We run robotics courses for schools and want a new model in our building-kit range. It is a two-wheeled robot with a cartoon face, which learners screw together and then program.

1. Volume: 500 kits a year.
2. Built up, it fits our storage box: at most 230 mm wide, 160 mm high and 140 mm long. It weighs under 550 g with cells.
3. Its structural parts must bolt to those of our other models: M3 screws on a 7 mm square grid.
4. Later lessons reuse one of its parts to mount a micro servo (body 22.2 by 11.8 mm, two 2 mm tapping screws 28 mm apart), lying or upright.
5. It turns on the spot, does 0.5 m/s on a level floor with fresh cells, and climbs a ramp of 1 in 10. Nothing may lift off the floor when it starts.
6. It runs on AA cells at 6 V, for 4 hours on a level floor. The cells sit behind a cover that needs a tool.
7. The face has two eyes that a program can light, ears, a nose and a mouth.
8. Learners carry it by the head and lean on the head with up to 20 N. With the head held, each feature of the face takes a push of 10 N.
9. It goes together and comes apart with one slotted screwdriver and one 5.5 mm spanner.
10. Programs load through a micro-USB cable. One switch stops everything. No plug may fit where it does harm, and a wheel held by hand must not burn out a motor.
11. It is used indoors, on smooth classroom floors.
12. Parts and labour cost us no more than €40 a kit.
13. The maker is a small sheet-cutting shop. There is no money for moulds, and one person packs the kits.

# The design

### What the floor and the ramp ask of the wheels

I budget 450 g. Adding up the pieces gives about 490 g, so I calculate with 490 g, or 4.8 N.

- **Ramp of 1 in 10:** 0.48 N of slope plus about 0.14 N of rolling drag. On two 70 mm tyres that is 0.62 / 2 × 0.035 = 0.011 N m a wheel.
- **Motor:** a bought 48:1 gear motor gives 0.078 N m at stall on 6 V and 1.1 A, and idles at 0.15 A. A resettable fuse holds 0.35 A, which leaves 0.078 × 0.20 / 0.95 = 0.016 N m continuously.
- **Speed:** 200 rpm without load is 0.73 m/s.

The output shaft runs in the gearbox's own plain bores. The wheel's middle plane is only 7 mm outside the case's shaft boss.

### Keeping the front ball on the floor

Two driven wheels turn the robot on the spot, and a ball caster 58 mm ahead of the axle is the third support. I estimate the mass centre 17 mm ahead of the axle and 40 mm up. The caster then carries 17 / 58 = 29% of the weight and lifts at 9.81 × 17 / 40 = 4.2 m/s².

The driver limits each motor to 0.8 A, or 0.053 N m, so the two tyres could push with 3.0 N. The rotors, seen through the gears, act like roughly another 0.48 kg. The start is therefore 3.0 / 0.97 = 3.1 m/s². On the ramp, 2.6 m/s² of start and 1.0 m/s² of slope make 3.6 m/s².

### Options weighed

| Choice | Taken | Alternative | Why it loses |
|---|---|---|---|
| Steering | two driven wheels, ball | steered front axle | at 30° of lock and a 58 mm wheelbase, the turning radius is 58 / tan 30° = 100 mm |
| Ball | ahead of the axle | behind it | the mass centre is ahead of the axle, so the robot would fall on its face |
| Cells | right behind the face, board at the rear | swapped | the mass centre moves back about 6 mm and the ball lifts at 2.7 m/s² |
| Body | flat plates and bent brackets | moulded shell | a €5,000 mould over a year's 500 kits takes €10 of the €40 |

### Two plates on one grid

The base lies 16.5 mm above the floor and the face stands on it. Both are 169 by 120 mm with two corners cut, and have 3.3 mm holes on the 7 mm grid. In the base, only the caster and the battery box need holes off it.

Leaning on the head sizes the plates. Of 20 N, 20 × 23.75 / 57.75 = 8.2 N goes to the wheels, which already carry 3.4 N of weight. Leaning at an end of the top edge, 36 mm from the middle, loads one wheel more: (11.6 + 20 × 36 / 99) / 2 = 9.4 N, 99 mm from the centre line.

- **Base:** I count only a strip as wide as the motor clamp, 22 mm, less three holes. At the first hole column inside the clamp, 50 mm from the wheel and before the load spreads, 9.4 × 50 / (12.1 × 2.5² / 6) = 37 MPa. PETG yields near 50 MPa. A 1.5 mm sheet would see 104 MPa, so I take 2.5 mm.
- **Face:** it is free for 94.5 mm above its brackets. With its narrowest net row, 51 mm, taken over that whole height, it buckles at about 37 N in PETG, which has two thirds of acrylic's stiffness.
- **Motor clamp:** 9.4 × 22 / (15.2 × 1.2² / 6) = 57 MPa in steel.

### Features that take a knock

Ears, eyes, nose and jaw are 3 mm PETG. A 10 N push on an ear's outer edge acts 24.7 mm from its screws and gives 11 MPa. The eyes and the jaw stay below 10 MPa. The nose lies flat on the face, which backs it.

The eyes stand on 20 mm pillars, which leave 13 mm behind the lamps' legs for the wires to bend. A steel channel carries the jaw 28 mm ahead of the nose. Two screws clamp face, nose and channel together. The channel sees about 70 MPa when the jaw's top edge is pushed back, and its steel yields at 140 MPa or more.

The nose's cross-shaped window takes the micro servo lying or upright in later models. Here the face plate closes its back.

### Power, wires and plugs

Four AA cells lie in a closed, bought box with a screwed lid. Leads come with their plugs on, of three kinds: three-pole for the battery, two-pole for the motors, and a smaller two-pole for the lamps. None fits another's socket. The two motor plugs can be exchanged, which only makes the robot drive backward when told to go forward.

The board's sensor pins stand in a keyed three-pole socket. On bare pins, the battery's plug could feed the cells past the fuse and the stop switch. That plug and the motors' are 4.2 mm wide, and the socket opens only 3.4 mm. A lamp's plug, held in the middle by the key, meets a pin between its two poles. Sensors need the matching plug on their leads.

Each lamp's plug passes a 5 by 12 mm slot in the face, hidden by its eye. Motor leads run forward over the board, and battery leads enter the end wall of the box.

### Pieces and how they are made

| Piece | Count | Material | Process |
|---|---|---|---|
| Base plate, face plate | 1 each | PETG 2.5 mm | laser |
| Ears, eye discs | 2 each | PETG 3 mm | laser |
| Nose frame, jaw | 1 each | PETG 3 mm | laser; the nose's 1.6 mm servo holes drilled |
| Jaw bracket | 1 | steel DC01, 1.5 mm | laser, bend, drill beside the bends, powder coat |
| Angle brackets | 2 | steel DC01, 1.5 mm | laser, bend, powder coat |
| Motor clamps | 2 | steel DC01, 1.2 mm | laser, bend, drill under the lip, zinc plate |
| Control board | 1 | FR4 | etched and placed |
| Gear motors, wheels with tyres, caster, battery box, pillars, spacers, lamps, lamp holders, screws, nuts | – | – | bought |

Sheet work needs no tool of its own, so 500 a year costs no more in set-up than a trial batch. It asks for flat parts, simple bends and one hole pattern. Everything moulded is bought.

### Building it and taking it apart

1. Fix the caster, the motors on their clamps, and the angle brackets to the base.
2. Put ears, nose, jaw bracket and eyes on the loose face.
3. Stand the face on the base, screw it to its brackets, then add the jaw.
4. Fit spacers, board and battery box, and plug in the leads.
5. Push on the wheels, then put in the cells and screw on the lid.

The jaw covers the face's two upper bracket screws, so it goes on after them and comes off first. The caster's screws lie under the jaw and its bracket, so changing the caster means taking off the face. I accept that for a part that seldom needs changing.

### Check against the brief

1. **Volume:** met; no piece needs its own mould or die.
2. **Size and mass:** met. It is 208 mm wide over the hubs (230 allowed), 139.5 mm high over the ears (160) and 121 mm long (140); about 490 g of 550, estimated.
3. **Grid:** met; every plate and bracket has M3 holes on it.
4. **Servo:** met; window 23 by 12 mm both ways for a body of 22.2 by 11.8 mm, screw holes 28 mm apart.
5. **Driving:** turning on the spot is met. Speed is met at about 0.7 m/s against 0.5 with fresh cells, and falls as they empty. The ramp is met: 0.011 N m needed, 0.016 N m held. Staying down at the start is met by estimate on the level, at 3.1 m/s² against 4.2. On the ramp, at 3.6, the margin is thin and is to be tested. Changing from full reverse to forward lifts the ball by estimate: the gears' drag then helps the motors, and 2 × 0.078 / 0.035 / 0.97 = 4.6 m/s². The board's software must let the wheels run down before it reverses them, and this is to be tested, as there is no tail skid.
6. **Supply:** 6 V and the tool-locked cover are met. Four hours at 0.4 A needs 1.6 Ah, to be tested with the schools' cells.
7. **Face:** met for its features; lighting the eyes by program is to be tested with the board.
8. **Handling:** pushes are met by the figures above, and so is leaning along the head's top edge. On the upper half of the head's slopes it isn't shown: a wheel takes up to 11.6 N and the base sees 46 MPa of its 50, so the base's thickness is to be worked out again. Leaning is missed on the lower half of the head's slopes, an ear's outer end, an eye or the jaw, where 20 N tips the robot over. Two skids under the front of the base, just clear of the floor, must catch it there. Their place and their clearance at the ramp's foot are to be worked out, and so are the base's stress and sag, as a wheel may then take more than 11.6 N and the skids push up on the base's front. Carrying is met: with a jerk of three times the weight, the angle brackets see 26 MPa. A fall from a table can crack acrylic, and a cracked edge can cut a hand. So the plates and the face's features are PETG, which is tougher and also laser-cut. Their fall from a table is to be tested; a new plate is cheap to cut.
9. **Tools:** all 44 M3 screws are slotted and all nuts are 5.5 mm. Pillars and spacers are held by finger, and whether that holds a spacer against its lock nut is to be tested; if not, plain nuts must go there.
10. **Control:** no plug fits another kind's socket, nor that of the sensors. The USB port, the stop switch and the fuse on a held wheel are to be tested once the board is built. The model doesn't show these parts yet, so their places must be laid out first.
11. **Floor:** met on smooth floors only, as the caster's cup ends 1.5 mm above the floor.
12. **Cost:** not costed. Sheet parts, stock motors and wheels, and one screw thread serve it, but prices and labour must be added up against the €40 before release.
13. **Maker:** met; the shop cuts and bends, and the rest is bought in. The one packer has about two kits to pack a working day.

Two trade-offs remain. There are no encoders, so the robot drifts when its motors differ. The jaw clears the caster's front screw by only 0.5 mm. Play in its own and its bracket's screw holes can let it sink 0.7 mm, so its lower edge must be cut higher.

The model that follows still has no skids. They, the drop test and the other open points above hold up its release to schools.

design.py (build123d, millimetres) builds the pieces and their assembly, and ends with product, the parts list, where each made piece names the folder of its shop programs. Its other words: bodies: what moves as one, the first standing still; joins: how the copies of a body hold; joints: a tree, each at 0 in the pose drawn; couples: gears, screws, belts and cables; rolls: how it runs on the floor; cables: drawn only; order: each copy with the way it comes from, and how far; show: about six seconds of the product at work; along: threaded on before the wire is fixed; yearly: how many are made in a year; spec: the ratings, loads, sizes and flows of such a product; drives: what moves each axis. Part 1 of 2:

FILE: design.py
"""Two-wheeled face robot, screwed together from the perforated plates of a building kit.

X runs along the axle, Y backward from the front of the face plate, Z up from the floor.
"""

import math
from collections import namedtuple

from build123d import *


# ---------------------------------------------------------------- the kit's plates
PITCH = 7
HOLE_D = 3.3
PANEL_T = 2.5  # face and base
TRIM_T = 3  # ears, eyes, nose and jaw
CORNER_R = 2.5
PANEL_W, PANEL_H, PANEL_CUT = 169, 120, 48.5
PANEL_ROWS, PANEL_COLUMNS = 16, 11  # columns on each side of the middle
PANEL_MARGIN = (PANEL_H - (PANEL_ROWS - 1) * PITCH) / 2
FOREHEAD_D, FOREHEAD_ROW = 16, 13.5
CASTER_PCD, CASTER_ROW = 21, 12  # three holes; the forehead hole has the same circle
BASE_UNDER = 16.5
BASE_TOP = BASE_UNDER + PANEL_T
BASE_REAR = 69  # the base has the face's outline

EAR_SIDE, EAR_CUT, EAR_MARGIN, EAR_HOLES = 33, 16, 4, 4
EAR_COLUMN, EAR_ROW = 7, 12
EYE_D, EYE_BORE, EYE_SCREW_X = 42, 7, 2 * PITCH
EYE_X, EYE_ROW = 5 * PITCH, 10
LEAD_SLOT_W = 5  # joins two holes of the face behind each eye, and passes the lamp's plug
NOSE_W, NOSE_ABOVE, NOSE_ROW = 40, 16.5, 4
NOSE_BELOW = 26  # lower edge and lower holes
NOSE_FIXING_Y = -3 * PITCH
NOSE_CORNER_HOLE = (14, 11.5)
SERVO_L, SERVO_W, SERVO_SCREW_R, SERVO_SCREW_D = 23, 12, 14, 1.6  # window for an SG90 micro servo, either way round
JAW_W, JAW_ABOVE, JAW_BELOW, JAW_CUT = 80, 12.5, 26, 17.5  # the lower edge passes 0.5 over the caster's front screw
JAW_MOUTH_D, JAW_MOUTH_Y, JAW_ROW = 12, -2.5 * PITCH, 3
JAW_HOLES = {1: range(6), 0: range(6), -1: range(5), -2: (2, 3), -3: (2,)}  # row: columns on each side

# ---------------------------------------------------------------- steel brackets
SHEET_T, BEND_R, BRACKET_HOLE_D, BRACKET_CORNER_R = 1.5, 1, 3.4, 2
BRACKET_W = 3 * PITCH + 1
CHANNEL_DEPTH, CHANNEL_H, CHANNEL_FIRST = 28, 23.5, 5.5  # jaw bracket
ANGLE_H, ANGLE_FOOT, ANGLE_FOOT_FIRST = 25.5, 28, 10  # angle bracket behind the face
ANGLE_X = 5 * PITCH
CLAMP_T, CLAMP_LIP, CLAMP_LIP_GAP, CLAMP_NOTCH_D = 1.2, 4, 0.4, 7
CLAMP_FOOT, CLAMP_ROW = 18.5, 4  # foot of the motor clamp
CLAMP_SCREWS = [(9, -1), (9, 1), (10, 0)]  # column, and rows off the middle; the third holds the heel down

# ---------------------------------------------------------------- wheels (bought with their tyres on)
TYRE_D, TYRE_W, TYRE_EDGE = 70, 10, 0.4  # as it sits, stretched, on the rim
TREAD_RIBS, TREAD_GAP, TREAD_DEPTH = 64, 1.3, 0.9
RIM_D, RIM_WALL, DRAFT, ROOT_R = 60, 1.4, 1, 0.5
BEAD_H, BEAD_W = 1, 2  # lies in a groove of the tyre and keeps it on the rim
SPOKES, SPOKE_T, SPOKE_ANGLE = 6, 1.5, 5
WINDOW_TIP, WINDOW_WAIST, WINDOW_END = (8.5, 0.6), (22, 5.4), 19  # radius and half width; half angle at the rim
HUB_D, HUB_TOP, HUB_RECESS_D, HUB_RECESS_Z = 10.5, 5.2, 4, 2.9
PIT_D, PIT_R, PIT_DEPTH = 1.3, 9, 0.8
BOSS_D, BOSS_L, BORE_FLOOR, HUB_HOLE_D = 9, 6.4, 1, 2.4  # inner side of the hub
BORE_PLAY, BORE_TAPER, LEAD_IN = 0.05, 0.12, 0.4  # at its floor, on the 5.4 x 3.6 shaft of a BO gear motor; the flats carry the torque
RIB_R, RIB_L, RIB_RAMP, RIB_BITE = 0.25, 4, 1, 0.1  # four crush ribs in the socket hold the wheel on
AXLE_Z = TYRE_D / 2

# ---------------------------------------------------------------- gear motor (bought)
GEARBOX_X = 77.5  # inner face of the case
CASE_L, CASE_H, CASE_T, CASE_R, CASE_EDGE = 42, 22.5, 13.5, 2.5, 0.8
CASE_WALL, CASE_SPLIT = 1.2, 8.5  # inside of the gearbox
MOUNT_HALF, MOUNT_D, POST_D = 8.75, 3.1, 4.8
CASE_SCREW_Y, CASE_SCREW_SINK = 8.4, 1.5
TAPPING_D, TAPPING_L, TAPPING_HEAD_D, TAPPING_HEAD_H, TAPPING_PILOT_D = 2.2, 9.5, 4.2, 1.8, 1.7
SHAFT_D, SHAFT_FLATS, SHAFT_END, SHAFT_FLAT_L, JOURNAL_D = 5.4, 3.6, 22.5, 7.7, 4
SHAFT_BOSS_D, SHAFT_BOSS_H, PEG_D, PEG_H = 7.5, 0.8, 4, 2
MODULE, PRESSURE_ANGLE, SHIFT, BACKLASH = 0.5, 20, 0.4, 0.08  # gear train
STAGES = [(8, 24), (9, 36), (15, 30), (15, 30)]  # pinion and wheel, from the motor to the shaft: 48 to 1
GEAR_W, GEAR_STEP, GEAR_FIRST_Z, PLAY, PIN_D = 2.2, 2.7, 1.5, 0.1, 2
PIN_X = MODULE * sum(STAGES[1]) / 2
MOTOR_X = PIN_X + MODULE * sum(STAGES[0]) / 2
COLLAR_D, COLLAR_FLATS, COLLAR_L = 22.4, 18, 14
CAN_D, CAN_FLATS, CAN_L, CAN_WALL, CAP_L, CAP_BOSS_L = 20, 15, 20.5, 0.6, 4.5, 2  # 130-size motor
ARMATURE_D, ARMATURE_L, ARMATURE_Z, COMMUTATOR_D, MOTOR_SHAFT_D = 12.6, 9, -14.5, 3.6, 2
CAN_BOSS_D, CAP_BOSS_D, CAP_FLOOR, AIR_GAP = 6, 10, 1, 0.4
POLE_SLOT, COIL, BRUSH_Z, BRUSH_W, BRUSH_T = (7, 1.6), (3.5, 4.5, ARMATURE_L + 4), 1.5, 2, 0.2
MOTOR_END = -(CAN_L + CAP_L)
TAG_Y, TAG_W, TAG_T, TAG_L = 7, 2, 0.4, 3
STRAP_W, STRAP_T, LUG_Z, LUG_W, LUG_L = 7, 0.8, -7, 4, 2.5
SLEEVE_FROM, SLEEVE_T = -12.5, 0.4
SLEEVE_NECK_L, SLEEVE_GRIP_L = 3, 1.5  # the sleeve's end is shrunk down on the leads
WHEEL_X = GEARBOX_X + SHAFT_END - BORE_FLOOR

# ---------------------------------------------------------------- other bought parts
SCREW_D, HEAD_D, HEAD_H, SLOT_W, SLOT_DEPTH = 3, 5.5, 2, 0.8, 0.9  # ISO 1207 M3
NUT_FLATS, NUT_HEXAGON_H, NUT_H, NUT_COLLAR_D = 5.5, 2.4, 4, 5.2  # ISO 10511 M3 with a nylon ring
PILLAR_FLATS, PILLAR_L = 4.7, 20
SPACER_L, SPACER_THREAD_L, SPACER_STUD_L = 6, 5, 8  # hexagon spacer under the board
BEZEL_D, BEZEL_H, BEZEL_L, BEZEL_BARB = 9.5, 1.8, 4.8, 0.35
LED_D, LED_L, LED_RIM_D, LED_RIM_H, LED_LEGS, LED_PITCH = 5, 8.6, 5.8, 1, 4, 2.5  # a clear 5 mm lamp in each pupil
LED_BACK = BEZEL_L + LED_RIM_H
BALL_D, CUP_D, CUP_WALL, CUP_LIP_Z = 11, 12.5, 0.6, 1.5
FLANGE_D, FLANGE_T = 28, 1

# ---------------------------------------------------------------- closed battery box (bought) and its cells
CELL_D, CELL_L, CELL_PIP_D, CELL_PIP_H = 14.3, 50.3, 5.1, 1.2  # IEC LR6 (AA)
CELL_PITCH, CELL_ROOM = 14.5, 29.2  # two by two, for the largest LR6
HOLDER_INSIDE, HOLDER_WALL, HOLDER_END, HOLDER_FOOT = 28, 1.2, 2.5, 1.8  # half its room along the cells; the feet lift it over the angle brackets
HOLDER_L, HOLDER_W, HOLDER_H = 2 * (HOLDER_INSIDE + HOLDER_END), CELL_ROOM + 2 * HOLDER_WALL, HOLDER_FOOT + HOLDER_WALL + CELL_ROOM
HOLDER_Y = PANEL_T + HEAD_H + 0.2 + HOLDER_W / 2  # as far forward as the nose's screws allow
HOLDER_SCREW_X, HOLDER_SCREW_Z, HOLDER_SINK_D, HOLDER_FOOT_W = 2 * PITCH, 2.2, 6.2, 10
ROOM_Z = HOLDER_H - CELL_ROOM / 2
TONGUE_X, TONGUE_W, RAIL_H = 18, 8, 2.6  # two tongues of the lid lie in the raised front wall
LID_SCREW_Y, LID_BOSS_D, LID_BOSS_L, LID_THREAD_L = HOLDER_W / 2 + 2.5, 7, 10, 8.5
STUD_H, RIVET_D, RIVET_SEAT, LINK_W, LINK_T, LEAD_HOLE_D = 1, 2.5, 1.5, 5, 0.4, 1.5
SPRING_H = 2 * (HOLDER_INSIDE - LINK_T) - CELL_L - STUD_H

# ---------------------------------------------------------------- control board
BOARD_L, BOARD_W, BOARD_T, BOARD_R, BOARD_HOLE_D = 78, 32, 1.6, 2, 3.2
BOARD_Y = BASE_REAR - BOARD_W / 2
BOARD_SCREW_X, BOARD_ROWS = 5 * PITCH, (0, 2)
Connector = namedtuple("Connector", "series poles pitch end width height wall pin hole_d plug_h")
MOTOR_CONNECTOR = Connector("XH", poles=2, pitch=2.5, end=2.45, width=5.8, height=7, wall=0.8, pin=0.64, hole_d=1, plug_h=7.7)  # JST XH
BATTERY_CONNECTOR = MOTOR_CONNECTOR._replace(poles=3)  # fits no other socket, so it can't pass the fuse by
EYE_CONNECTOR = Connector("PH", poles=2, pitch=2, end=1.95, width=4.5, height=6, wall=0.6, pin=0.5, hole_d=0.75, plug_h=6.3)  # JST PH: a lamp fits no motor's socket
SENSOR_CONNECTOR = EYE_CONNECTOR._replace(poles=3)  # too narrow for the battery's and motors' plugs, and keyed against a lamp's
SOCKETS = {"right eye": (-14, EYE_CONNECTOR), "right motor": (-5, MOTOR_CONNECTOR), "left motor": (5, MOTOR_CONNECTOR),
           "left eye": (14, EYE_CONNECTOR), "battery": (25, BATTERY_CONNECTOR), "sensor": (-25, SENSOR_CONNECTOR)}
SOCKET_Y, SOCKET_BASE, SOCKET_TAIL, KEY_W = 11.5, 2, BOARD_T + 1.5, 1.5
LATCH_W, LATCH_R, LATCH_BARB, LATCH_Z = 2, 0.8, 0.4, 2
DRIVER_Y, DRIVER_BODY, DRIVER_LEADS, DRIVER_PITCH, DRIVER_SPAN = -2, (5, 4.4, 1.1), 8, 0.65, 6.4  # HTSSOP-16
POWER_WIRE_D, LAMP_WIRE_D, LEAD_RISE, LEAD_BEND = 1.3, 1, 10, 6

# ---------------------------------------------------------------- drives
STALL_TORQUE, STALL_AMPS, IDLE_AMPS, WHEEL_RPM = 0.078, 1.1, 0.15, 200  # the gear motor on 6 V: N m at its shaft, A, A, and its speed without load
TRIP_VOLTS, SHUNT_OHMS = 0.2, 0.25  # the driver chops each motor's current at 0.8 A, about what the cells give it at a standstill
HOLD_AMPS = 0.35  # of the resettable fuse before each motor; it opens from 0.7 A, so on a wheel that is held

SIDES = {"left": 1, "right": -1}  # the robot's own
UP, DOWN, FRONT, BACK = (0, 0, 1), (0, 0, -1), (0, -1, 0), (0, 1, 0)
ON_FLOOR = (Align.CENTER, Align.CENTER, Align.MIN)
HANGING = (Align.CENTER, Align.CENTER, Align.MAX)


def panel_y(row):
    """Distance of a row of holes from the panel's long edge."""
    return PANEL_MARGIN + row * PITCH


def face_z(row):
    return BASE_TOP + panel_y(row)


def base_y(row):
    return BASE_REAR - panel_y(row)


def pole_x(socket, pole):
    """Place on the board of a socket's first (-1) or last (1) pin."""
    x, kind = SOCKETS[socket]
    return x + pole * (kind.poles - 1) * kind.pitch / 2


def polar(radius, angle):
    return radius * math.cos(math.radians(angle)), radius * math.sin(math.radians(angle))


AXLE_Y = base_y(CLAMP_ROW + 1) + MOUNT_HALF
CASTER_Y = base_y(CASTER_ROW)
DECK_Z = BASE_TOP + SPACER_L
EYE_FRONT = -PILLAR_L - TRIM_T
JAW_BACK = -TRIM_T - CHANNEL_DEPTH

# ---------------------------------------------------------------- outlines and hole patterns
PANEL_OUTLINE = [(-PANEL_W / 2, 0), (PANEL_W / 2, 0), (PANEL_W / 2, PANEL_H - PANEL_CUT), (PANEL_W / 2 - PANEL_CUT, PANEL_H),
                 (PANEL_CUT - PANEL_W / 2, PANEL_H), (-PANEL_W / 2, PANEL_H - PANEL_CUT)]
EAR_FAR = EAR_SIDE - EAR_MARGIN
EAR_OUTLINE = [(-EAR_MARGIN, -EAR_MARGIN), (EAR_FAR, -EAR_MARGIN), (EAR_FAR, EAR_FAR - EAR_CUT), (EAR_FAR - EAR_CUT, EAR_FAR), (-EAR_MARGIN, EAR_FAR)]
NOSE_OUTLINE = [(-NOSE_W / 2, -NOSE_BELOW), (NOSE_W / 2, -NOSE_BELOW), (NOSE_W / 2, NOSE_ABOVE), (-NOSE_W / 2, NOSE_ABOVE)]
JAW_OUTLINE = [(JAW_CUT - JAW_W / 2, -JAW_BELOW), (JAW_W / 2 - JAW_CUT, -JAW_BELOW), (JAW_W / 2, JAW_CUT - JAW_BELOW),
               (JAW_W / 2, JAW_ABOVE), (-JAW_W / 2, JAW_ABOVE), (-JAW_W / 2, JAW_CUT - JAW_BELOW)]


def panel_grid():
    """Column and row of each hole: the odd columns, and a double band round the sides, slopes and top."""
    for row in range(PANEL_ROWS):
        last = min(PANEL_COLUMNS, PANEL_ROWS + 4 - row)
        for column in range(-last, last + 1):
            if column % 2 or row == 0 or row >= PANEL_ROWS - 2 or abs(column) >= last - 1:
                yield column, row


def caster_holes(row):
    """The three holes of a caster's circle; in the face, the first is a hole of the grid."""
    return [(x, panel_y(row) + y) for x, y in (polar(CASTER_PCD / 2, angle) for angle in (90, 210, 330))]


def panel_holes(bare_rows, *left_out):
    """The grid without the middle of bare_rows, and without the holes named by column and row."""
    return [(column * PITCH, panel_y(row)) for column, row in panel_grid() if (abs(column) > 1 or row not in bare_rows) and (column, row) not in left_out]


HOLDER_SPOTS = [(side * HOLDER_SCREW_X, HOLDER_Y) for side in SIDES.values()]
FACE_HOLES = panel_holes((13, 14)) + caster_holes(FOREHEAD_ROW)[1:]
BASE_HOLES = panel_holes((11, 12, 13), (0, 14)) + caster_holes(CASTER_ROW) + [(x, BASE_REAR - y) for x, y in HOLDER_SPOTS]
EAR_HOLE_SPOTS = [(i * PITCH, j * PITCH) for j in range(EAR_HOLES) for i in range(EAR_HOLES) if i + j < 2 * (EAR_HOLES - 1)]
EYE_HOLES = [(-EYE_SCREW_X, 0), (0, 2 * PITCH), (EYE_SCREW_X, 0), *[(i * PITCH, -2 * PITCH) for i in (-1, 0, 1)]]
NOSE_HOLES = [*[(i * NOSE_CORNER_HOLE[0], j * NOSE_CORNER_HOLE[1]) for i in (-1, 1) for j in (-1, 1)], *[(i * PITCH, NOSE_FIXING_Y) for i in (-1, 0, 1)]]
JAW_HOLE_SPOTS = sorted({(side * column * PITCH, row * PITCH) for row, columns in JAW_HOLES.items() for column in columns for side in (-1, 1)})
CLAMP_FOOT_HOLES = [(column * PITCH - GEARBOX_X, step * PITCH) for column, step in CLAMP_SCREWS]
BOARD_HOLES = [(side * BOARD_SCREW_X, base_y(row) - BOARD_Y) for side in (1, -1) for row in BOARD_ROWS]

# Middle lines of the brackets' sections, in their XZ planes
CHANNEL_LINE = [(-(CHANNEL_DEPTH - SHEET_T) / 2, CHANNEL_H), (-(CHANNEL_DEPTH - SHEET_T) / 2, SHEET_T / 2),
                ((CHANNEL_DEPTH - SHEET_T) / 2, SHEET_T / 2), ((CHANNEL_DEPTH - SHEET_T) / 2, CHANNEL_H)]
ANGLE_LINE = [(SHEET_T / 2, ANGLE_H), (SHEET_T / 2, SHEET_T / 2), (ANGLE_FOOT, SHEET_T / 2)]
CLAMP_AXLE = AXLE_Z - BASE_TOP
CLAMP_TOP = CLAMP_AXLE + CASE_H / 2 + CLAMP_LIP_GAP + CLAMP_T / 2
CLAMP_LINE = [(-CLAMP_FOOT, CLAMP_T / 2), (-CLAMP_T / 2, CLAMP_T / 2), (-CLAMP_T / 2, CLAMP_TOP), (CLAMP_LIP, CLAMP_TOP)]


# ---------------------------------------------------------------- PETG plates
def perforated(outline, holes, thickness):
    with BuildPart() as plate:
        with BuildSketch() as sketch:
            Polygon(*outline, align=None)
            fillet(sketch.vertices(), CORNER_R)
            with Locations(*holes):
                Circle(HOLE_D / 2, mode=Mode.SUBTRACT)
        extrude(amount=thickness)
    return plate.part


def make_face_plate():
    with BuildPart() as face:
        add(perforated(PANEL_OUTLINE, FACE_HOLES, PANEL_T))
        with Locations((0, panel_y(FOREHEAD_ROW))):
            Hole(FOREHEAD_D / 2)
        with BuildSketch(), Locations((0, panel_y(EYE_ROW - 0.5))), GridLocations(2 * EYE_X, 1, 2, 1):
            SlotCenterToCenter(PITCH, LEAD_SLOT_W, rotation=90)
        extrude(amount=PANEL_T, mode=Mode.SUBTRACT)
    return face.part


def make_base_plate():
    return perforated(PANEL_OUTLINE, BASE_HOLES, PANEL_T)


def make_ear():
    return perforated(EAR_OUTLINE, EAR_HOLE_SPOTS, TRIM_T)


def make_eye_disc():
    with BuildPart() as eye:
        Cylinder(EYE_D / 2, TRIM_T, align=ON_FLOOR)
        Hole(EYE_BORE / 2)
        with Locations(*EYE_HOLES):
            Hole(HOLE_D / 2)
    return eye.part


def make_nose_frame():
    with BuildPart() as nose:
        add(perforated(NOSE_OUTLINE, NOSE_HOLES, TRIM_T))
        with BuildSketch():
            Rectangle(SERVO_L, SERVO_W)
            Rectangle(SERVO_W, SERVO_L)
        extrude(amount=TRIM_T, mode=Mode.SUBTRACT)
        with PolarLocations(SERVO_SCREW_R, 4):
            Hole(SERVO_SCREW_D / 2)
    return nose.part


def make_jaw():
    with BuildPart() as jaw:
        add(perforated(JAW_OUTLINE, JAW_HOLE_SPOTS, TRIM_T))
        with Locations((0, JAW_MOUTH_Y)):
            Hole(JAW_MOUTH_D / 2)
    return jaw.part


# ---------------------------------------------------------------- steel brackets
def folded(line, thickness=SHEET_T):
    """A strip bent along a middle line, with its four free corners rounded."""
    with BuildPart() as strip:
        with BuildSketch(Plane.XZ):
            with BuildLine():
                FilletPolyline(*line, radius=BEND_R + thickness / 2)
            trace(line_width=thickness)
        extrude(amount=BRACKET_W / 2, both=True)
        corners = [edge for edge in strip.edges() if any(math.dist((edge.center().X, edge.center().Z), end) < 0.01 for end in (line[0], line[-1]))]
        fillet(corners, BRACKET_CORNER_R)
    return strip.part


def make_jaw_bracket():
    with BuildPart() as channel:
        add(folded(CHANNEL_LINE))
        with Locations(Plane.YZ), Locations((0, CHANNEL_FIRST + PITCH)), GridLocations(PITCH, PITCH, 3, 3):
            Hole(BRACKET_HOLE_D / 2)
        with GridLocations(PITCH, PITCH, 3, 3):
            Hole(BRACKET_HOLE_D / 2)
    return channel.part


def make_angle_bracket():
    with BuildPart() as angle:
        add(folded(ANGLE_LINE))
        with Locations(Plane.YZ), Locations((0, panel_y(1))), GridLocations(PITCH, PITCH, 3, 3):
            Hole(BRACKET_HOLE_D / 2)
        with Locations((ANGLE_FOOT_FIRST + PITCH, 0)), GridLocations(PITCH, PITCH, 3, 3):
            Hole(BRACKET_HOLE_D / 2)
    return angle.part


def make_motor_clamp():
    with BuildPart() as clamp:
        add(folded(CLAMP_LINE, CLAMP_T))
        with Locations(Plane.YZ), Locations((0, CLAMP_AXLE)):
            with GridLocations(2 * PITCH, 2 * MOUNT_HALF, 2, 2):
                Hole(BRACKET_HOLE_D / 2)
            with GridLocations(BRACKET_W, 1, 2, 1):
                Hole(CLAMP_NOTCH_D / 2)
        with Locations(*CLAMP_FOOT_HOLES):
            Hole(BRACKET_HOLE_D / 2)
    return clamp.part


# ---------------------------------------------------------------- wheels
def flatted(diameter, flats):
    """A circle with two flats across X."""
    with BuildSketch() as section:
        Circle(diameter / 2)
        Rectangle(flats, diameter + 1, mode=Mode.INTERSECT)
    return section.sketch


def both_sides(*points):
    """Points of the outer side, from the middle out, with their mirror images on the inner side before them."""
    return [(r, -z) for r, z in reversed(points)] + list(points)


def tyre_seat():
    """Half section of the rim's outside with its bead, on which the tyre lies from edge to edge."""
    lean = math.tan(math.radians(DRAFT)) * (TYRE_W / 2 - SPOKE_T)
    return both_sides((RIM_D / 2 + BEAD_H, BEAD_W / 2), (RIM_D / 2, (BEAD_W + BEAD_H) / 2), (RIM_D / 2 - lean, TYRE_W / 2))


def make_wheel():
    slope, half = math.tan(math.radians(DRAFT)), TYRE_W / 2
    inside, lean = RIM_D / 2 - RIM_WALL, slope * (half - SPOKE_T)
    reach = inside + slope * (ROOT_R + PLAY)
    end_x, end_y = polar(reach, WINDOW_END)
    tip_r, tip_half = WINDOW_TIP
    with BuildSketch() as window:
        with BuildLine():
            flank = Line(WINDOW_TIP, WINDOW_WAIST)
            flare = TangentArc(WINDOW_WAIST, (end_x, end_y), tangent=flank % 1)
            mirror([flank, flare], Plane.XZ)
            ThreePointArc((end_x, end_y), (reach, 0), (end_x, -end_y))
            ThreePointArc(WINDOW_TIP, (tip_r - tip_half, 0), (tip_r, -tip_half))
        make_face()
    with BuildPart() as wheel:
        with BuildSketch(Plane.XZ) as section:
            Polygon((0, -BOSS_L), (BOSS_D / 2 - slope * BOSS_L, -BOSS_L), (BOSS_D / 2, 0), (inside, 0), (inside + slope * half, -half),
                    *tyre_seat(), (inside + lean, half), (inside, SPOKE_T), (HUB_D / 2, SPOKE_T),
                    (HUB_D / 2 - slope * (HUB_TOP - SPOKE_T), HUB_TOP), (0, HUB_TOP), align=None)
            fillet([corner for corner in section.vertices() if -PLAY < corner.Y < SPOKE_T + PLAY and corner.X < RIM_D / 2 - PLAY], ROOT_R)
        revolve(axis=Axis.Z)
        with BuildSketch(), PolarLocations(0, SPOKES, start_angle=180 / SPOKES):
            add(window.sketch)
        extrude(amount=half, both=True, mode=Mode.SUBTRACT)
        fillet(wheel.edges().group_by(Axis.Z)[-1], LEAD_IN)
        loft([Plane.XY.offset(z) * flatted(SHAFT_D + play, SHAFT_FLATS + play) for z, play in ((-BOSS_L, BORE_PLAY + BORE_TAPER), (BORE_FLOOR, BORE_PLAY))], mode=Mode.SUBTRACT)
        chamfer(wheel.faces().sort_by(Axis.Z)[0].inner_wires()[0].edges(), LEAD_IN)
        rib_x, rib_y = (size / 2 + RIB_R - RIB_BITE for size in (SHAFT_FLATS, SHAFT_D))
        with Locations((0, 0, BORE_FLOOR - RIB_L)), Locations((rib_x, 0), (-rib_x, 0), (0, rib_y), (0, -rib_y)):
            Cylinder(RIB_R, RIB_L, align=ON_FLOOR)
            Cone(0, RIB_R, RIB_RAMP, align=HANGING)
        with Locations((0, 0, HUB_TOP)):
            depth = HUB_TOP - HUB_RECESS_Z
            Cone(HUB_RECESS_D / 2 - slope * depth, HUB_RECESS_D / 2, depth, align=HANGING, mode=Mode.SUBTRACT)
            Hole(HUB_HOLE_D / 2)
        with Locations((0, 0, SPOKE_T)), PolarLocations(PIT_R, SPOKES // 2):
            Cylinder(PIT_D / 2, PIT_DEPTH, align=HANGING, mode=Mode.SUBTRACT)
    return wheel.part


def make_tyre():
    outside, half = TYRE_D / 2, TYRE_W / 2
    with BuildPart() as tyre:
        with BuildSketch(Plane.XZ):
            Polygon(*both_sides((outside, half - TYRE_EDGE), (outside - TYRE_EDGE, half)), *reversed(tyre_seat()), align=None)
        revolve(axis=Axis.Z)
        with BuildSketch():
            with PolarLocations(outside, TREAD_RIBS):
                SlotOverall(2 * TREAD_DEPTH, TREAD_GAP)
        extrude(amount=half, both=True, mode=Mode.SUBTRACT)
    return tyre.part


# ---------------------------------------------------------------- gear motor: Z along the shaft, outward from the case's inner face; X toward the motor
CASE_MIDDLE = (CASE_L - CASE_H) / 2
MOUNT_SPOTS = [(-MOUNT_HALF, side * MOUNT_HALF) for side in (1, -1)]
CASE_SCREW_SPOTS = [(MOTOR_X, side * CASE_SCREW_Y) for side in (1, -1)]


def gear_z(stage):
    return GEAR_FIRST_Z + stage * GEAR_STEP


def teeth(count, shift, phase=0):
    """Involute teeth; one points along X, turned on by phase pitches."""
    pitch_r, alpha = MODULE * count / 2, math.radians(PRESSURE_ANGLE)
    base_r, root_r, tip_r = pitch_r * math.cos(alpha), pitch_r + MODULE * (shift - 1.25), pitch_r + MODULE * (shift + 0.95)
    thickness = MODULE * (math.pi / 2 + 2 * shift * math.tan(alpha)) - BACKLASH / 2

    def half_angle(radius):
        roll = math.acos(min(base_r / radius, 1))
        return math.degrees(thickness / (2 * pitch_r) + math.tan(alpha) - alpha - math.tan(roll) + roll)

    radii = (root_r, (max(base_r, root_r) + tip_r) / 2, tip_r)
    edges = []
    for k in range(count):
        middle = (k + phase) * 360 / count
        rising, falling = ([polar(r, middle + side * half_angle(r)) for r in radii] for side in (-1, 1))
        following = polar(root_r, middle + 360 / count - half_angle(root_r))
        edges += [Edge.make_three_point_arc(*rising), Edge.make_line(rising[-1], falling[-1]),
                  Edge.make_three_point_arc(*falling[::-1]), Edge.make_line(falling[0], following)]
    return Face(Wire(edges))


def gearbox_shell():
    """Both halves of the case, with the posts of the four screws."""
    with BuildPart() as shell:
        with BuildSketch(), Locations((CASE_MIDDLE, 0)):
            RectangleRounded(CASE_L, CASE_H, CASE_R)
        extrude(amount=CASE_T)
        fillet(shell.edges().group_by(Axis.Z)[0] + shell.edges().group_by(Axis.Z)[-1], CASE_EDGE)
        with BuildSketch(Plane.XY.offset(CASE_WALL)):
            with Locations((CASE_MIDDLE, 0)):
                RectangleRounded(CASE_L - 2 * CASE_WALL, CASE_H - 2 * CASE_WALL, CASE_R - CASE_WALL)
            with Locations(*MOUNT_SPOTS, *CASE_SCREW_SPOTS):
                Circle(POST_D / 2, mode=Mode.SUBTRACT)
        extrude(amount=CASE_T - 2 * CASE_WALL, mode=Mode.SUBTRACT)
        with Locations(*MOUNT_SPOTS):
            Hole(MOUNT_D / 2)
    return shell.part


def make_gearbox_case():
    with BuildPart() as case:
        add(gearbox_shell())
        split(bisect_by=Plane.XY.offset(CASE_SPLIT), keep=Keep.BOTTOM)
        with Locations((0, 0, CASE_WALL)):
            Cylinder(JOURNAL_D / 2 + CASE_WALL, gear_z(1) - PLAY - CASE_WALL, align=ON_FLOOR)
            Cylinder((JOURNAL_D + PLAY) / 2, CASE_SPLIT, align=ON_FLOOR, mode=Mode.SUBTRACT)
        extrude(Pos(MOTOR_X, 0, CASE_WALL) * flatted(COLLAR_D, COLLAR_FLATS), -COLLAR_L - CASE_WALL)
        extrude(Pos(MOTOR_X, 0) * flatted(CAN_D + PLAY, CAN_FLATS + PLAY), -COLLAR_L, mode=Mode.SUBTRACT)
        with Locations((MOTOR_X, 0, LUG_Z)), GridLocations(COLLAR_FLATS + STRAP_T, 1, 2, 1):
            Box(STRAP_T, LUG_W, LUG_L)
        with Locations((MOTOR_X, 0)):
            Hole(CAN_BOSS_D / 2)
        with Locations(*[(x, y, CASE_WALL) for x, y in CASE_SCREW_SPOTS]):
            Cylinder(TAPPING_PILOT_D / 2, CASE_SPLIT, align=ON_FLOOR, mode=Mode.SUBTRACT)
        add(Pos(PIN_X, 0) * make_gear_pin(), mode=Mode.SUBTRACT)
    return case.part


def make_gearbox_cover():
    with BuildPart() as cover:
        add(gearbox_shell())
        split(bisect_by=Plane.XY.offset(CASE_SPLIT), keep=Keep.TOP)
        with Locations((0, 0, CASE_T)):
            Cylinder(SHAFT_BOSS_D / 2, SHAFT_BOSS_H, align=ON_FLOOR)
            with Locations((PIN_X, 0)):
                Cylinder(PEG_D / 2, PEG_H, align=ON_FLOOR)
            with Locations(*CASE_SCREW_SPOTS):
                CounterBoreHole(TAPPING_D / 2 + PLAY, TAPPING_HEAD_D / 2 + PLAY, CASE_SCREW_SINK)
        Hole((SHAFT_D + PLAY) / 2)
        add(Pos(PIN_X, 0) * make_gear_pin(), mode=Mode.SUBTRACT)
    return cover.part


def make_case_screw():
    with BuildPart() as screw:
        Cylinder(TAPPING_HEAD_D / 2, TAPPING_HEAD_H, align=ON_FLOOR)
        fillet(screw.edges().sort_by(Axis.Z)[-1], 0.7)
        Cylinder(TAPPING_D / 2, TAPPING_L, align=HANGING)
        chamfer(screw.edges().sort_by(Axis.Z)[0], 0.9)
        with Locations((0, 0, TAPPING_HEAD_H)), PolarLocations(0, 2, angular_range=180):
            Box(TAPPING_D, 0.5, 1, align=HANGING, mode=Mode.SUBTRACT)
    return screw.part


def make_gear_pin():
    with BuildPart() as pin:
        with Locations((0, 0, CASE_WALL / 2)):
            Cylinder(PIN_D / 2, CASE_T - CASE_WALL, align=ON_FLOOR)
    return pin.part


def compound_gear(stage, bore, below=0, pinion_phase=0):
    """The wheel of one stage with the pinion of the next; below is a hub under the wheel."""
    with BuildPart() as gear:
        extrude(Plane.XY.offset(gear_z(stage)) * teeth(STAGES[stage][1], -SHIFT), GEAR_W)
        top = min(gear_z(stage + 2) - 3 * PLAY, CASE_T - CASE_WALL - PLAY)
        extrude(Plane.XY.offset(gear_z(stage) + GEAR_W) * teeth(STAGES[stage + 1][0], SHIFT, pinion_phase), top - gear_z(stage) - GEAR_W)
        if below:
            with Locations((0, 0, gear_z(stage))):
                Cylinder(bore / 2 + 0.7, below, align=HANGING)
        Hole((bore + PLAY) / 2)
    return gear.part


def make_first_gear():
    return compound_gear(0, PIN_D, below=2 * PLAY)


def make_second_gear():
    return compound_gear(1, JOURNAL_D, pinion_phase=0.5)


def make_third_gear():
    return compound_gear(2, PIN_D, below=2 * PLAY)


def make_output_shaft():
    with BuildPart() as shaft:
        extrude(Plane.XY.offset(gear_z(3)) * teeth(STAGES[3][1], -SHIFT), GEAR_W)
        with BuildSketch(Plane.XZ):
            start, collar, thrust, flats = CASE_WALL + PLAY, gear_z(3) - 2 * PLAY, CASE_T - CASE_WALL - PLAY, SHAFT_END - SHAFT_FLAT_L
            Polygon((0, start), (JOURNAL_D / 2, start), (JOURNAL_D / 2, collar), (SHAFT_D / 2 + 0.5, collar), (SHAFT_D / 2 + 0.5, thrust),
                    (SHAFT_D / 2, thrust), (SHAFT_D / 2, flats), (0, flats), align=None)
        revolve(axis=Axis.Z)
        extrude(Plane.XY.offset(flats) * flatted(SHAFT_D, SHAFT_FLATS), SHAFT_FLAT_L)
        chamfer(shaft.edges().group_by(Axis.Z)[-1], 0.3)
        with Locations((0, 0, SHAFT_END)):
            Cylinder(TAPPING_PILOT_D / 2, SHAFT_FLAT_L, align=HANGING, mode=Mode.SUBTRACT)
    return shaft.part


def make_motor_can():
    """Drawn can with its front bearing and two magnets."""
    with BuildPart() as can:
        extrude(flatted(CAN_D, CAN_FLATS), -CAN_L)
        extrude(Plane.XY.offset(-CAN_WALL) * flatted(CAN_D - 2 * CAN_WALL, CAN_FLATS - 2 * CAN_WALL), -CAN_L, mode=Mode.SUBTRACT)
        with BuildSketch(Plane.XY.offset(ARMATURE_Z - 1)):
            add(flatted(CAN_D - 2 * CAN_WALL, CAN_FLATS - 4 * CAN_WALL))
            Circle(ARMATURE_D / 2 + AIR_GAP, mode=Mode.SUBTRACT)
            Rectangle(CAN_D, ARMATURE_D / 2, mode=Mode.SUBTRACT)
        extrude(amount=ARMATURE_L + 2)
        Cylinder(CAN_BOSS_D / 2, CASE_WALL - PLAY, align=ON_FLOOR)
        Hole((MOTOR_SHAFT_D + PLAY / 2) / 2)
    return can.part


def make_brush_cap():
    with BuildPart() as cap:
        extrude(Plane.XY.offset(-CAN_L) * flatted(CAN_D, CAN_FLATS), -CAP_L)
        extrude(Plane.XY.offset(-CAN_L) * flatted(CAN_D - 4 * CAN_WALL, CAN_FLATS - 4 * CAN_WALL), CAP_FLOOR - CAP_L, mode=Mode.SUBTRACT)
        with Locations((0, 0, MOTOR_END)):
            Cylinder(CAP_BOSS_D / 2, CAP_BOSS_L, align=HANGING)
            with GridLocations(1, 2 * TAG_Y, 1, 2):
                Box(TAG_W, TAG_T, 2 * CAP_FLOOR, mode=Mode.SUBTRACT)
        Hole((MOTOR_SHAFT_D + PLAY / 2) / 2)
    return cap.part


def make_motor_brush():
    """Solder tag and the leaf that lies on the commutator."""
    with BuildPart() as brush:
        with Locations((0, TAG_Y, MOTOR_END - TAG_L)):
            Box(TAG_W, TAG_T, TAG_L + BRUSH_Z + BRUSH_W, align=ON_FLOOR)
        with BuildSketch(Plane.XY.offset(MOTOR_END + BRUSH_Z)):
            r = COMMUTATOR_D / 2
            Polygon((0, TAG_Y - TAG_T / 2), (r, TAG_Y - TAG_T / 2), (r, -r), (r + BRUSH_T, -r), (r + BRUSH_T, TAG_Y + TAG_T / 2), (0, TAG_Y + TAG_T / 2), align=None)
        extrude(amount=BRUSH_W)
    return brush.part


def make_motor_rotor():
    """Shaft, three-pole wound armature, commutator and pinion."""
    with BuildPart() as rotor:
        with BuildSketch(Plane.XY.offset(ARMATURE_Z)):
            Circle(ARMATURE_D / 2)
            with PolarLocations(ARMATURE_D / 2, 3):
                Rectangle(*POLE_SLOT, mode=Mode.SUBTRACT)
        extrude(amount=ARMATURE_L)
        with Locations((0, 0, ARMATURE_Z + ARMATURE_L / 2)), PolarLocations(ARMATURE_D / 4, 3, start_angle=60):
            Box(*COIL)
        with BuildSketch(Plane.XZ):
            tail, rear, front, nose = MOTOR_END - CAP_BOSS_L + 0.5, MOTOR_END + CAP_FLOOR + PLAY, -CAN_WALL - PLAY, gear_z(1)
            Polygon((0, tail), (MOTOR_SHAFT_D / 2, tail), (MOTOR_SHAFT_D / 2, rear), (COMMUTATOR_D / 2, rear), (COMMUTATOR_D / 2, front),
                    (MOTOR_SHAFT_D / 2, front), (MOTOR_SHAFT_D / 2, nose), (0, nose), align=None)
        revolve(axis=Axis.Z)
        extrude(Plane.XY.offset(gear_z(0) - PLAY) * teeth(STAGES[0][0], SHIFT, 0.5), GEAR_W + 3 * PLAY)
    return rotor.part


def make_motor_strap():
    """Hooks over the collar's lugs and holds the motor in."""
    bottom, top = MOTOR_END - CAP_BOSS_L, LUG_Z + LUG_L / 2 + 2
    with BuildPart() as strap:
        with Locations((0, 0, bottom - STRAP_T)):
            Box(COLLAR_FLATS + 2 * STRAP_T, STRAP_W, top - bottom + STRAP_T, align=ON_FLOOR)
        with Locations((0, 0, bottom)):
            Box(COLLAR_FLATS, STRAP_W, top - bottom, align=ON_FLOOR, mode=Mode.SUBTRACT)
        with Locations((0, 0, LUG_Z)):
            Box(COLLAR_D, LUG_W, LUG_L, mode=Mode.SUBTRACT)
    return strap.part


def make_motor_sleeve():
    """Shrink sleeve: covers the soldered tags and takes the pull of the leads."""
    body, neck = (COLLAR_D, COLLAR_FLATS + 2 * STRAP_T), (2 * TAG_Y + POWER_WIRE_D + 2 * PLAY, POWER_WIRE_D + PLAY)
    shoulder = MOTOR_END - TAG_L
    sections = [(SLEEVE_FROM, body), (shoulder, body), (shoulder - SLEEVE_NECK_L, neck), (shoulder - SLEEVE_NECK_L - SLEEVE_GRIP_L, neck)]
    with BuildPart() as sleeve:
        for wall, mode in ((SLEEVE_T, Mode.ADD), (0, Mode.SUBTRACT)):
            loft([Plane.XY.offset(z) * flatted(d + 2 * wall, flats + 2 * wall) for z, (d, flats) in sections], ruled=True, mode=mode)
    return sleeve.part


# ---------------------------------------------------------------- fasteners
def make_screw(length):
    with BuildPart() as screw:
        Cylinder(HEAD_D / 2, HEAD_H, align=ON_FLOOR)
        fillet(screw.edges().sort_by(Axis.Z)[-1], 0.5)
        Cylinder(SCREW_D / 2, length, align=HANGING)
        chamfer(screw.edges().sort_by(Axis.Z)[0], 0.3)
        with Locations((0, 0, HEAD_H)):
            Box(HEAD_D + 1, SLOT_W, SLOT_DEPTH, align=HANGING, mode=Mode.SUBTRACT)
    return screw.part


def hexagon_nut(flats, height):
    with BuildPart() as nut:
        with BuildSketch():
            RegularPolygon(flats / 2, 6, major_radius=False)
        extrude(amount=height)
        with BuildSketch(Plane.XZ):
            r = flats / 2 - 0.05
            Polygon((SCREW_D / 2, 0), (r, 0), (r + 0.7, 0.4), (r + 0.7, height - 0.4), (r, height), (SCREW_D / 2, height), align=None)
        revolve(axis=Axis.Z, mode=Mode.INTERSECT)
    return nut.part


def make_lock_nut():
    with BuildPart() as nut:
        add(hexagon_nut(NUT_FLATS, NUT_HEXAGON_H))
        Cylinder(NUT_COLLAR_D / 2, NUT_H, align=ON_FLOOR)
        fillet(nut.edges().sort_by(Axis.Z)[-1], 0.4)
        Hole(SCREW_D / 2)
    return nut.part


def make_eye_pillar():
    return hexagon_nut(PILLAR_FLATS, PILLAR_L)


def make_spacer():
    """Its stud goes through the base into a nut; the board's screw goes into its top."""
    with BuildPart() as spacer:
        add(hexagon_nut(PILLAR_FLATS, SPACER_L))
        with Locations((0, 0, SPACER_L - SPACER_THREAD_L)):
            Cylinder(SCREW_D / 2, SPACER_STUD_L + SPACER_L - SPACER_THREAD_L, align=HANGING)
        chamfer(spacer.edges().sort_by(Axis.Z)[0], 0.3)
    return spacer.part


# ---------------------------------------------------------------- pupils
def make_pupil():
    """Snap-in holder of a 5 mm lamp."""
    barrel, fingers = (EYE_BORE - PLAY) / 2, LED_BACK + 1
    with BuildPart() as bezel:
        with BuildSketch(Plane.XZ):
            with BuildLine():
                Polyline((BEZEL_D / 2, 0), (barrel, 0), (barrel, -TRIM_T), (EYE_BORE / 2 + BEZEL_BARB, -TRIM_T), (barrel, -BEZEL_L), (barrel, -fingers),
                         (LED_RIM_D / 2, -fingers), (LED_RIM_D / 2 - BEZEL_BARB, -LED_BACK), (LED_RIM_D / 2, -LED_BACK), (LED_RIM_D / 2, -BEZEL_L),
                         (LED_D / 2, -BEZEL_L), (LED_D / 2, BEZEL_H), (LED_D / 2 + 0.4, BEZEL_H))
                RadiusArc((LED_D / 2 + 0.4, BEZEL_H), (BEZEL_D / 2, 0), 2.4)
            make_face()
        revolve(axis=Axis.Z)
        with PolarLocations(0, 2, angular_range=180):
            Box(BEZEL_D, 1, fingers, align=HANGING, mode=Mode.SUBTRACT)
    return bezel.part


def make_eye_lamp():
    with BuildPart() as lamp:
        Cylinder(LED_D / 2, LED_L, align=ON_FLOOR)
        fillet(lamp.edges().sort_by(Axis.Z)[-1], LED_D / 2 - 0.1)
        Cylinder(LED_RIM_D / 2, LED_RIM_H, align=ON_FLOOR)
        with GridLocations(LED_PITCH, 1, 2, 1):
            Box(0.5, 0.5, LED_LEGS, align=HANGING)
    return lamp.part


# ---------------------------------------------------------------- ball caster: the ball's centre is the origin
CUP_TOP = BASE_UNDER - BALL_D / 2


def make_caster_cup():
    """Drawn cup, turned in below the ball's equator."""
    with BuildPart() as cup:
        with BuildSketch(Plane.XZ):
            for radius, mode in ((CUP_D / 2, Mode.ADD), (CUP_D / 2 - CUP_WALL, Mode.SUBTRACT)):
                Circle(radius, mode=mode)
                Rectangle(2 * radius, CUP_TOP, align=(Align.CENTER, Align.MIN), mode=mode)
            with Locations((CUP_D / 2, CUP_TOP)):
                Rectangle((FLANGE_D - CUP_D) / 2, FLANGE_T, align=(Align.MIN, Align.MAX))
            with Locations((0, CUP_LIP_Z - BALL_D / 2)):
                Rectangle(FLANGE_D, BASE_UNDER, align=(Align.MIN, Align.MIN), mode=Mode.INTERSECT)
        revolve(axis=Axis.Z)
        with PolarLocations(CASTER_PCD / 2, 3, start_angle=30):
            Hole(HOLE_D / 2)
    return cup.part


def make_caster_seat():
    with BuildPart() as seat:
        with Locations((0, 0, CUP_TOP)):
            Cylinder(CUP_D / 2 - CUP_WALL, CUP_TOP - BALL_D / 4, align=HANGING)
        Sphere((BALL_D + PLAY / 2) / 2, mode=Mode.SUBTRACT)
        with Locations((0, 0, CUP_TOP)):
            Cylinder(CUP_D / 2 - 2, CUP_TOP - BALL_D / 2 - 1.5, align=HANGING, mode=Mode.SUBTRACT)
    return seat.part


def make_caster_ball():
    with BuildPart() as ball:
        Sphere(BALL_D / 2)
    return ball.part


# ---------------------------------------------------------------- battery: two columns of two cells, in series by three links inside the box
TERMINALS = {-1: (-CELL_PITCH / 2, ROOM_Z - CELL_PITCH / 2), 1: (CELL_PITCH / 2, ROOM_Z + CELL_PITCH / 2)}  # y and z of plus (-1) and minus (1) on the left end wall


def make_battery_holder():
    """No metal reaches its outside: the leads are soldered inside, and their insulation fills two holes of the end wall."""
    with BuildPart() as holder:
        with BuildSketch(Plane.XY.offset(HOLDER_FOOT)):
            RectangleRounded(HOLDER_L, HOLDER_W, HOLDER_WALL)
        extrude(amount=HOLDER_H - HOLDER_FOOT)
        with GridLocations(2 * HOLDER_SCREW_X, 1, 2, 1):
            Box(HOLDER_FOOT_W, CELL_ROOM, HOLDER_FOOT, align=ON_FLOOR)
        with Locations((0, LID_SCREW_Y, HOLDER_H)):
            Cylinder(LID_BOSS_D / 2, LID_BOSS_L, align=HANGING)
            Cylinder(SCREW_D / 2, LID_THREAD_L, align=HANGING, mode=Mode.SUBTRACT)
        with Locations((0, (HOLDER_WALL - HOLDER_W) / 2, HOLDER_H)):
            Box(2 * HOLDER_INSIDE, HOLDER_WALL, RAIL_H, align=ON_FLOOR)
            with GridLocations(2 * TONGUE_X, 1, 2, 1):
                Box(TONGUE_W + 4 * PLAY, HOLDER_WALL, HOLDER_WALL + 2 * PLAY, align=ON_FLOOR, mode=Mode.SUBTRACT)
        with BuildSketch(Plane.YZ), Locations((0, ROOM_Z - CELL_PITCH / 2)):
            Rectangle(CELL_ROOM, (CELL_ROOM + CELL_PITCH) / 2, align=(Align.CENTER, Align.MIN))
            with GridLocations(CELL_PITCH, 1, 2, 1):
                Circle((CELL_ROOM - CELL_PITCH) / 2)
            Rectangle(HOLDER_SINK_D + 1, CELL_ROOM - CELL_PITCH)
        extrude(amount=HOLDER_INSIDE, both=True, mode=Mode.SUBTRACT)
        with Locations((0, 0, HOLDER_SCREW_Z)), GridLocations(2 * HOLDER_SCREW_X, 1, 2, 1):
            Cylinder(HOLDER_SINK_D / 2, HEAD_H, align=ON_FLOOR, mode=Mode.SUBTRACT)
            Hole(HOLE_D / 2)
        with BuildSketch(Plane.YZ), Locations((0, ROOM_Z)), GridLocations(CELL_PITCH, CELL_PITCH, 2, 2):
            Circle(RIVET_D / 2)
        extrude(amount=HOLDER_INSIDE + RIVET_SEAT, both=True, mode=Mode.SUBTRACT)
        with BuildSketch(Plane.YZ), Locations(*TERMINALS.values()):
            Circle(LEAD_HOLE_D / 2)
        extrude(amount=HOLDER_L / 2, mode=Mode.SUBTRACT)
    return holder.part


def make_holder_lid():
    with BuildPart() as lid:
        with BuildSketch():
            with Locations((0, (HOLDER_WALL + PLAY) / 2)):
                RectangleRounded(HOLDER_L, HOLDER_W - HOLDER_WALL - PLAY, HOLDER_WALL)
            with Locations((0, -HOLDER_W / 2)), GridLocations(2 * TONGUE_X, 1, 2, 1):
                Rectangle(TONGUE_W, 2 * HOLDER_WALL, align=(Align.CENTER, Align.MIN))
            with Locations((0, LID_SCREW_Y)):
                Circle(LID_BOSS_D / 2)
                Circle(HOLE_D / 2, mode=Mode.SUBTRACT)
        extrude(amount=HOLDER_WALL)
    return lid.part


def riveted_contact(foot_d, tip_d, height):
    """A contact on its rivet, which holds a link or a lead and ends in a blind hole of the end wall."""
    with BuildPart() as contact:
        Cone(foot_d / 2, tip_d / 2, height, align=ON_FLOOR)
        Cylinder(RIVET_D / 2, LINK_T + RIVET_SEAT, align=HANGING)
    return contact.part


def make_holder_spring():
    return riveted_contact(9, 5, SPRING_H)  # a conical coil, 8 long when free, that the cell presses to this height, drawn as the cone that it fills


def make_holder_stud():
    return riveted_contact(6, 4, STUD_H)


def contact_link(span):
    with BuildPart() as link:
        with BuildSketch():
            SlotCenterToCenter(span, LINK_W)
            with GridLocations(span, 1, 2, 1):
                Circle(RIVET_D / 2, mode=Mode.SUBTRACT)
        extrude(amount=LINK_T)
    return link.part


def make_holder_link():
    return contact_link(CELL_PITCH)


def make_holder_cross_link():
    return contact_link(math.hypot(CELL_PITCH, CELL_PITCH))


def make_cell():
    with BuildPart() as cell:
        Cylinder(CELL_D / 2, CELL_L - CELL_PIP_H, align=ON_FLOOR)
        chamfer(cell.edges().filter_by(GeomType.CIRCLE), 0.4)
        Cylinder(CELL_PIP_D / 2, CELL_L, align=ON_FLOOR)
    return cell.part


# ---------------------------------------------------------------- control board and its plugs
def make_control_board():
    with BuildPart() as board:
        with BuildSketch():
            RectangleRounded(BOARD_L, BOARD_W, BOARD_R)
            with Locations(*BOARD_HOLES):
                Circle(BOARD_HOLE_D / 2, mode=Mode.SUBTRACT)
            for x, kind in SOCKETS.values():
                with Locations((x, SOCKET_Y)), GridLocations(kind.pitch, 1, kind.poles, 1):
                    Circle(kind.hole_d / 2, mode=Mode.SUBTRACT)
        extrude(amount=BOARD_T)
    return board.part


def make_motor_driver():
    with BuildPart() as chip:
        Box(*DRIVER_BODY, align=ON_FLOOR)
        chamfer(chip.edges().group_by(Axis.Z)[-1], 0.2)
        with GridLocations(DRIVER_PITCH, 1, DRIVER_LEADS, 1):
            Box(DRIVER_PITCH / 2, DRIVER_SPAN, 0.3, align=ON_FLOOR)
    return chip.part


def socket_length(kind):
    return (kind.poles - 1) * kind.pitch + 2 * kind.end


def plug_section(kind, play):
    """The plug's body with its key."""
    with BuildSketch() as section:
        Rectangle(socket_length(kind) - 2 * kind.wall + play, kind.width - 2 * kind.wall + play)
        with Locations((0, kind.width / 4)):
            Rectangle(KEY_W + play, kind.width / 2)
    return section.sketch


def make_socket(kind=MOTOR_CONNECTOR):
    with BuildPart() as socket:
        Box(socket_length(kind), kind.width, kind.height, align=ON_FLOOR)
        extrude(Plane.XY.offset(SOCKET_BASE) * plug_section(kind, PLAY), kind.height, mode=Mode.SUBTRACT)
        with Locations((0, -kind.width / 2, SOCKET_BASE + LATCH_Z)):
            Box(LATCH_W + PLAY, 2 * kind.wall, 2 * LATCH_R, mode=Mode.SUBTRACT)
        with Locations((0, 0, -SOCKET_TAIL)), GridLocations(kind.pitch, 1, kind.poles, 1):
            Cylinder((kind.hole_d - PLAY) / 2, SOCKET_TAIL, align=ON_FLOOR)
        with GridLocations(kind.pitch, 1, kind.poles, 1):
            Box(kind.pin, kind.pin, kind.height - 1, align=ON_FLOOR)
    return socket.part


def make_plug(kind=MOTOR_CONNECTOR):
    with BuildPart() as plug:
        extrude(plug_section(kind, 0), kind.plug_h)
        with Locations((0, kind.wall - kind.width / 2 + LATCH_R - LATCH_BARB, LATCH_Z)):
            Cylinder(LATCH_R, LATCH_W, rotation=(0, 90, 0))
        with Locations((0, 0, kind.plug_h)):
            Box(socket_length(kind), kind.width - 2 * kind.wall, 1, align=HANGING)
        with GridLocations(kind.pitch, 1, kind.poles, 1):
            Box(kind.pin, kind.pin, kind.height - SOCKET_BASE, align=ON_FLOOR, mode=Mode.SUBTRACT)
    return plug.part

# ---------------------------------------------------------------- places
def facing(at, way):
    """At a point, with Z along way."""
    return Plane(at, x_dir=BACK if way[0] else (1, 0, 0), z_dir=way).location


def gearbox(side):
    return facing((side * GEARBOX_X, AXLE_Y, AXLE_Z), (side, 0, 0))


def geared(side, x, ratio):
    """The place of a part that turns ratio times as far as the wheel."""
    return gearbox(side) * Pos(x, 0) * Rot(0, 0, side * SPOKE_ANGLE * ratio)


def wheel_place(side):
    return geared(side, 0, 1) * Pos(0, 0, WHEEL_X - GEARBOX_X)


RATIOS = [math.prod(-wheel / pinion for pinion, wheel in STAGES[k:]) for k in range(len(STAGES))]  # rotor, first, second and third gear
HOLDER_PLACE = Pos(0, HOLDER_Y, BASE_TOP)
BOARD_PLACE = Pos(0, BOARD_Y, DECK_Z)
CASTER_PLACE = Pos(0, CASTER_Y, BALL_D / 2)
EYE_Z = face_z(EYE_ROW)
PILLAR_XS = [side * EYE_X + offset for side in SIDES.values() for offset in (EYE_SCREW_X, -EYE_SCREW_X)]
BOARD_SPOTS = [(x, y + BOARD_Y) for x, y in BOARD_HOLES]
CELL_SPOTS = [(way, layer) for layer in (-1, 1) for way in (1, -1)]

SCREW_LENGTHS = {"Screw M3x6": 6, "Screw M3x8": 8, "Screw M3x10": 10, "Screw M3x12": 12, "Screw M3x20": 20, "Brass screw M3x10": 10}
Bolt = namedtuple("Bolt", "joint screw at way grip slot", defaults=(0,))  # grip: from the head to the nut; None where it goes into a thread
BOLTS = [
    *[Bolt("caster", "Screw M3x8", (x, BASE_REAR - y, BASE_TOP), UP, PANEL_T + FLANGE_T) for x, y in caster_holes(CASTER_ROW)],
    *[Bolt(f"{name} gearbox", "Screw M3x20", (side * (GEARBOX_X + CASE_T), AXLE_Y + x, AXLE_Z + y), (side, 0, 0), CASE_T + CLAMP_T)
      for name, side in SIDES.items() for x, y in MOUNT_SPOTS],
    *[Bolt("clamps", "Screw M3x10", (side * column * PITCH, base_y(CLAMP_ROW + step), BASE_TOP + CLAMP_T), UP, CLAMP_T + PANEL_T)
      for side in SIDES.values() for column, step in CLAMP_SCREWS],
    *[Bolt("angles", screw, (side * ANGLE_X, 0, face_z(row)), FRONT, PANEL_T + SHEET_T, slot)
      for screw, side, row, slot in (("Brass screw M3x10", 1, 2, 125), ("Screw M3x10", 1, 0, 165), ("Screw M3x10", -1, 2, 30), ("Screw M3x10", -1, 0, 100))],
    *[Bolt("ears", screw, (side * (EAR_COLUMN + step) * PITCH, 0, face_z(EAR_ROW + 1 - step)), FRONT, PANEL_T + TRIM_T, slot)
      for screw, side, step, slot in (("Brass screw M3x10", 1, 0, 30), ("Brass screw M3x10", 1, 1, 85), ("Screw M3x10", -1, 0, 90), ("Screw M3x10", -1, 1, 140))],
    *[Bolt("nose", "Screw M3x12", (side * PITCH, PANEL_T, face_z(NOSE_ROW) + NOSE_FIXING_Y), BACK, PANEL_T + TRIM_T + SHEET_T) for side in SIDES.values()],
    *[Bolt("jaw", "Screw M3x10", (side * PITCH, JAW_BACK - TRIM_T, face_z(JAW_ROW)), FRONT, TRIM_T + SHEET_T, slot) for side, slot in ((1, 10), (-1, 35))],
    *[Bolt("pillars", "Screw M3x8", (x, PANEL_T, EYE_Z), BACK, None) for x in PILLAR_XS],
    *[Bolt("eyes", "Screw M3x8", (x, EYE_FRONT, EYE_Z), FRONT, None, slot) for x, slot in zip(PILLAR_XS, (150, 20, 40, 60))],
    *[Bolt("feet", "Screw M3x10", (side * ANGLE_X, PANEL_T + ANGLE_FOOT_FIRST + step * PITCH, BASE_TOP + SHEET_T), UP, SHEET_T + PANEL_T)
      for side in SIDES.values() for step in (0, 2)],
    *[Bolt("holder", "Screw M3x10", (x, y, BASE_TOP + HOLDER_SCREW_Z), UP, HOLDER_SCREW_Z + PANEL_T) for x, y in HOLDER_SPOTS],
    Bolt("lid", "Screw M3x8", (0, HOLDER_Y + LID_SCREW_Y, BASE_TOP + HOLDER_H + HOLDER_WALL), UP, None),
    *[Bolt("board", "Screw M3x6", (x, y, DECK_Z + BOARD_T), UP, None) for x, y in BOARD_SPOTS],
]
STUDS = [Bolt("spacers", "Spacer", (x, y, BASE_TOP), UP, PANEL_T) for x, y in BOARD_SPOTS]
NUTTED = [bolt for bolt in BOLTS + STUDS if bolt.grip]


def screws_of(kind):
    screw = make_screw(SCREW_LENGTHS[kind])
    return [facing(bolt.at, bolt.way) * Rot(0, 0, bolt.slot) * screw for bolt in BOLTS if bolt.screw == kind]


def in_holder(way, layer, along):
    """On the axis of a cell whose plus end points along way, in the lower (-1) or upper (1) layer, measured from the link at its minus end."""
    return HOLDER_PLACE * facing((way * (along + LINK_T - HOLDER_INSIDE), -way * CELL_PITCH / 2, ROOM_Z + layer * CELL_PITCH / 2), (way, 0, 0))


def on_board(connector, height=0):
    """The places of a connector's sockets, or at a height those of its plugs."""
    return [BOARD_PLACE * Pos(x, SOCKET_Y, BOARD_T + height) for x, kind in SOCKETS.values() if kind == connector]


if __name__ == "__main__":
    ear, eye_disc, pupil, eye_lamp, eye_pillar = make_ear(), make_eye_disc(), make_pupil(), make_eye_lamp(), make_eye_pillar()
    angle_bracket, motor_clamp, wheel, tyre = make_angle_bracket(), make_motor_clamp(), make_wheel(), make_tyre()
    gearbox_case, gearbox_cover, case_screw, gear_pin = make_gearbox_case(), make_gearbox_cover(), make_case_screw(), make_gear_pin()
    first_gear, second_gear, third_gear, output_shaft = make_first_gear(), make_second_gear(), make_third_gear(), make_output_shaft()
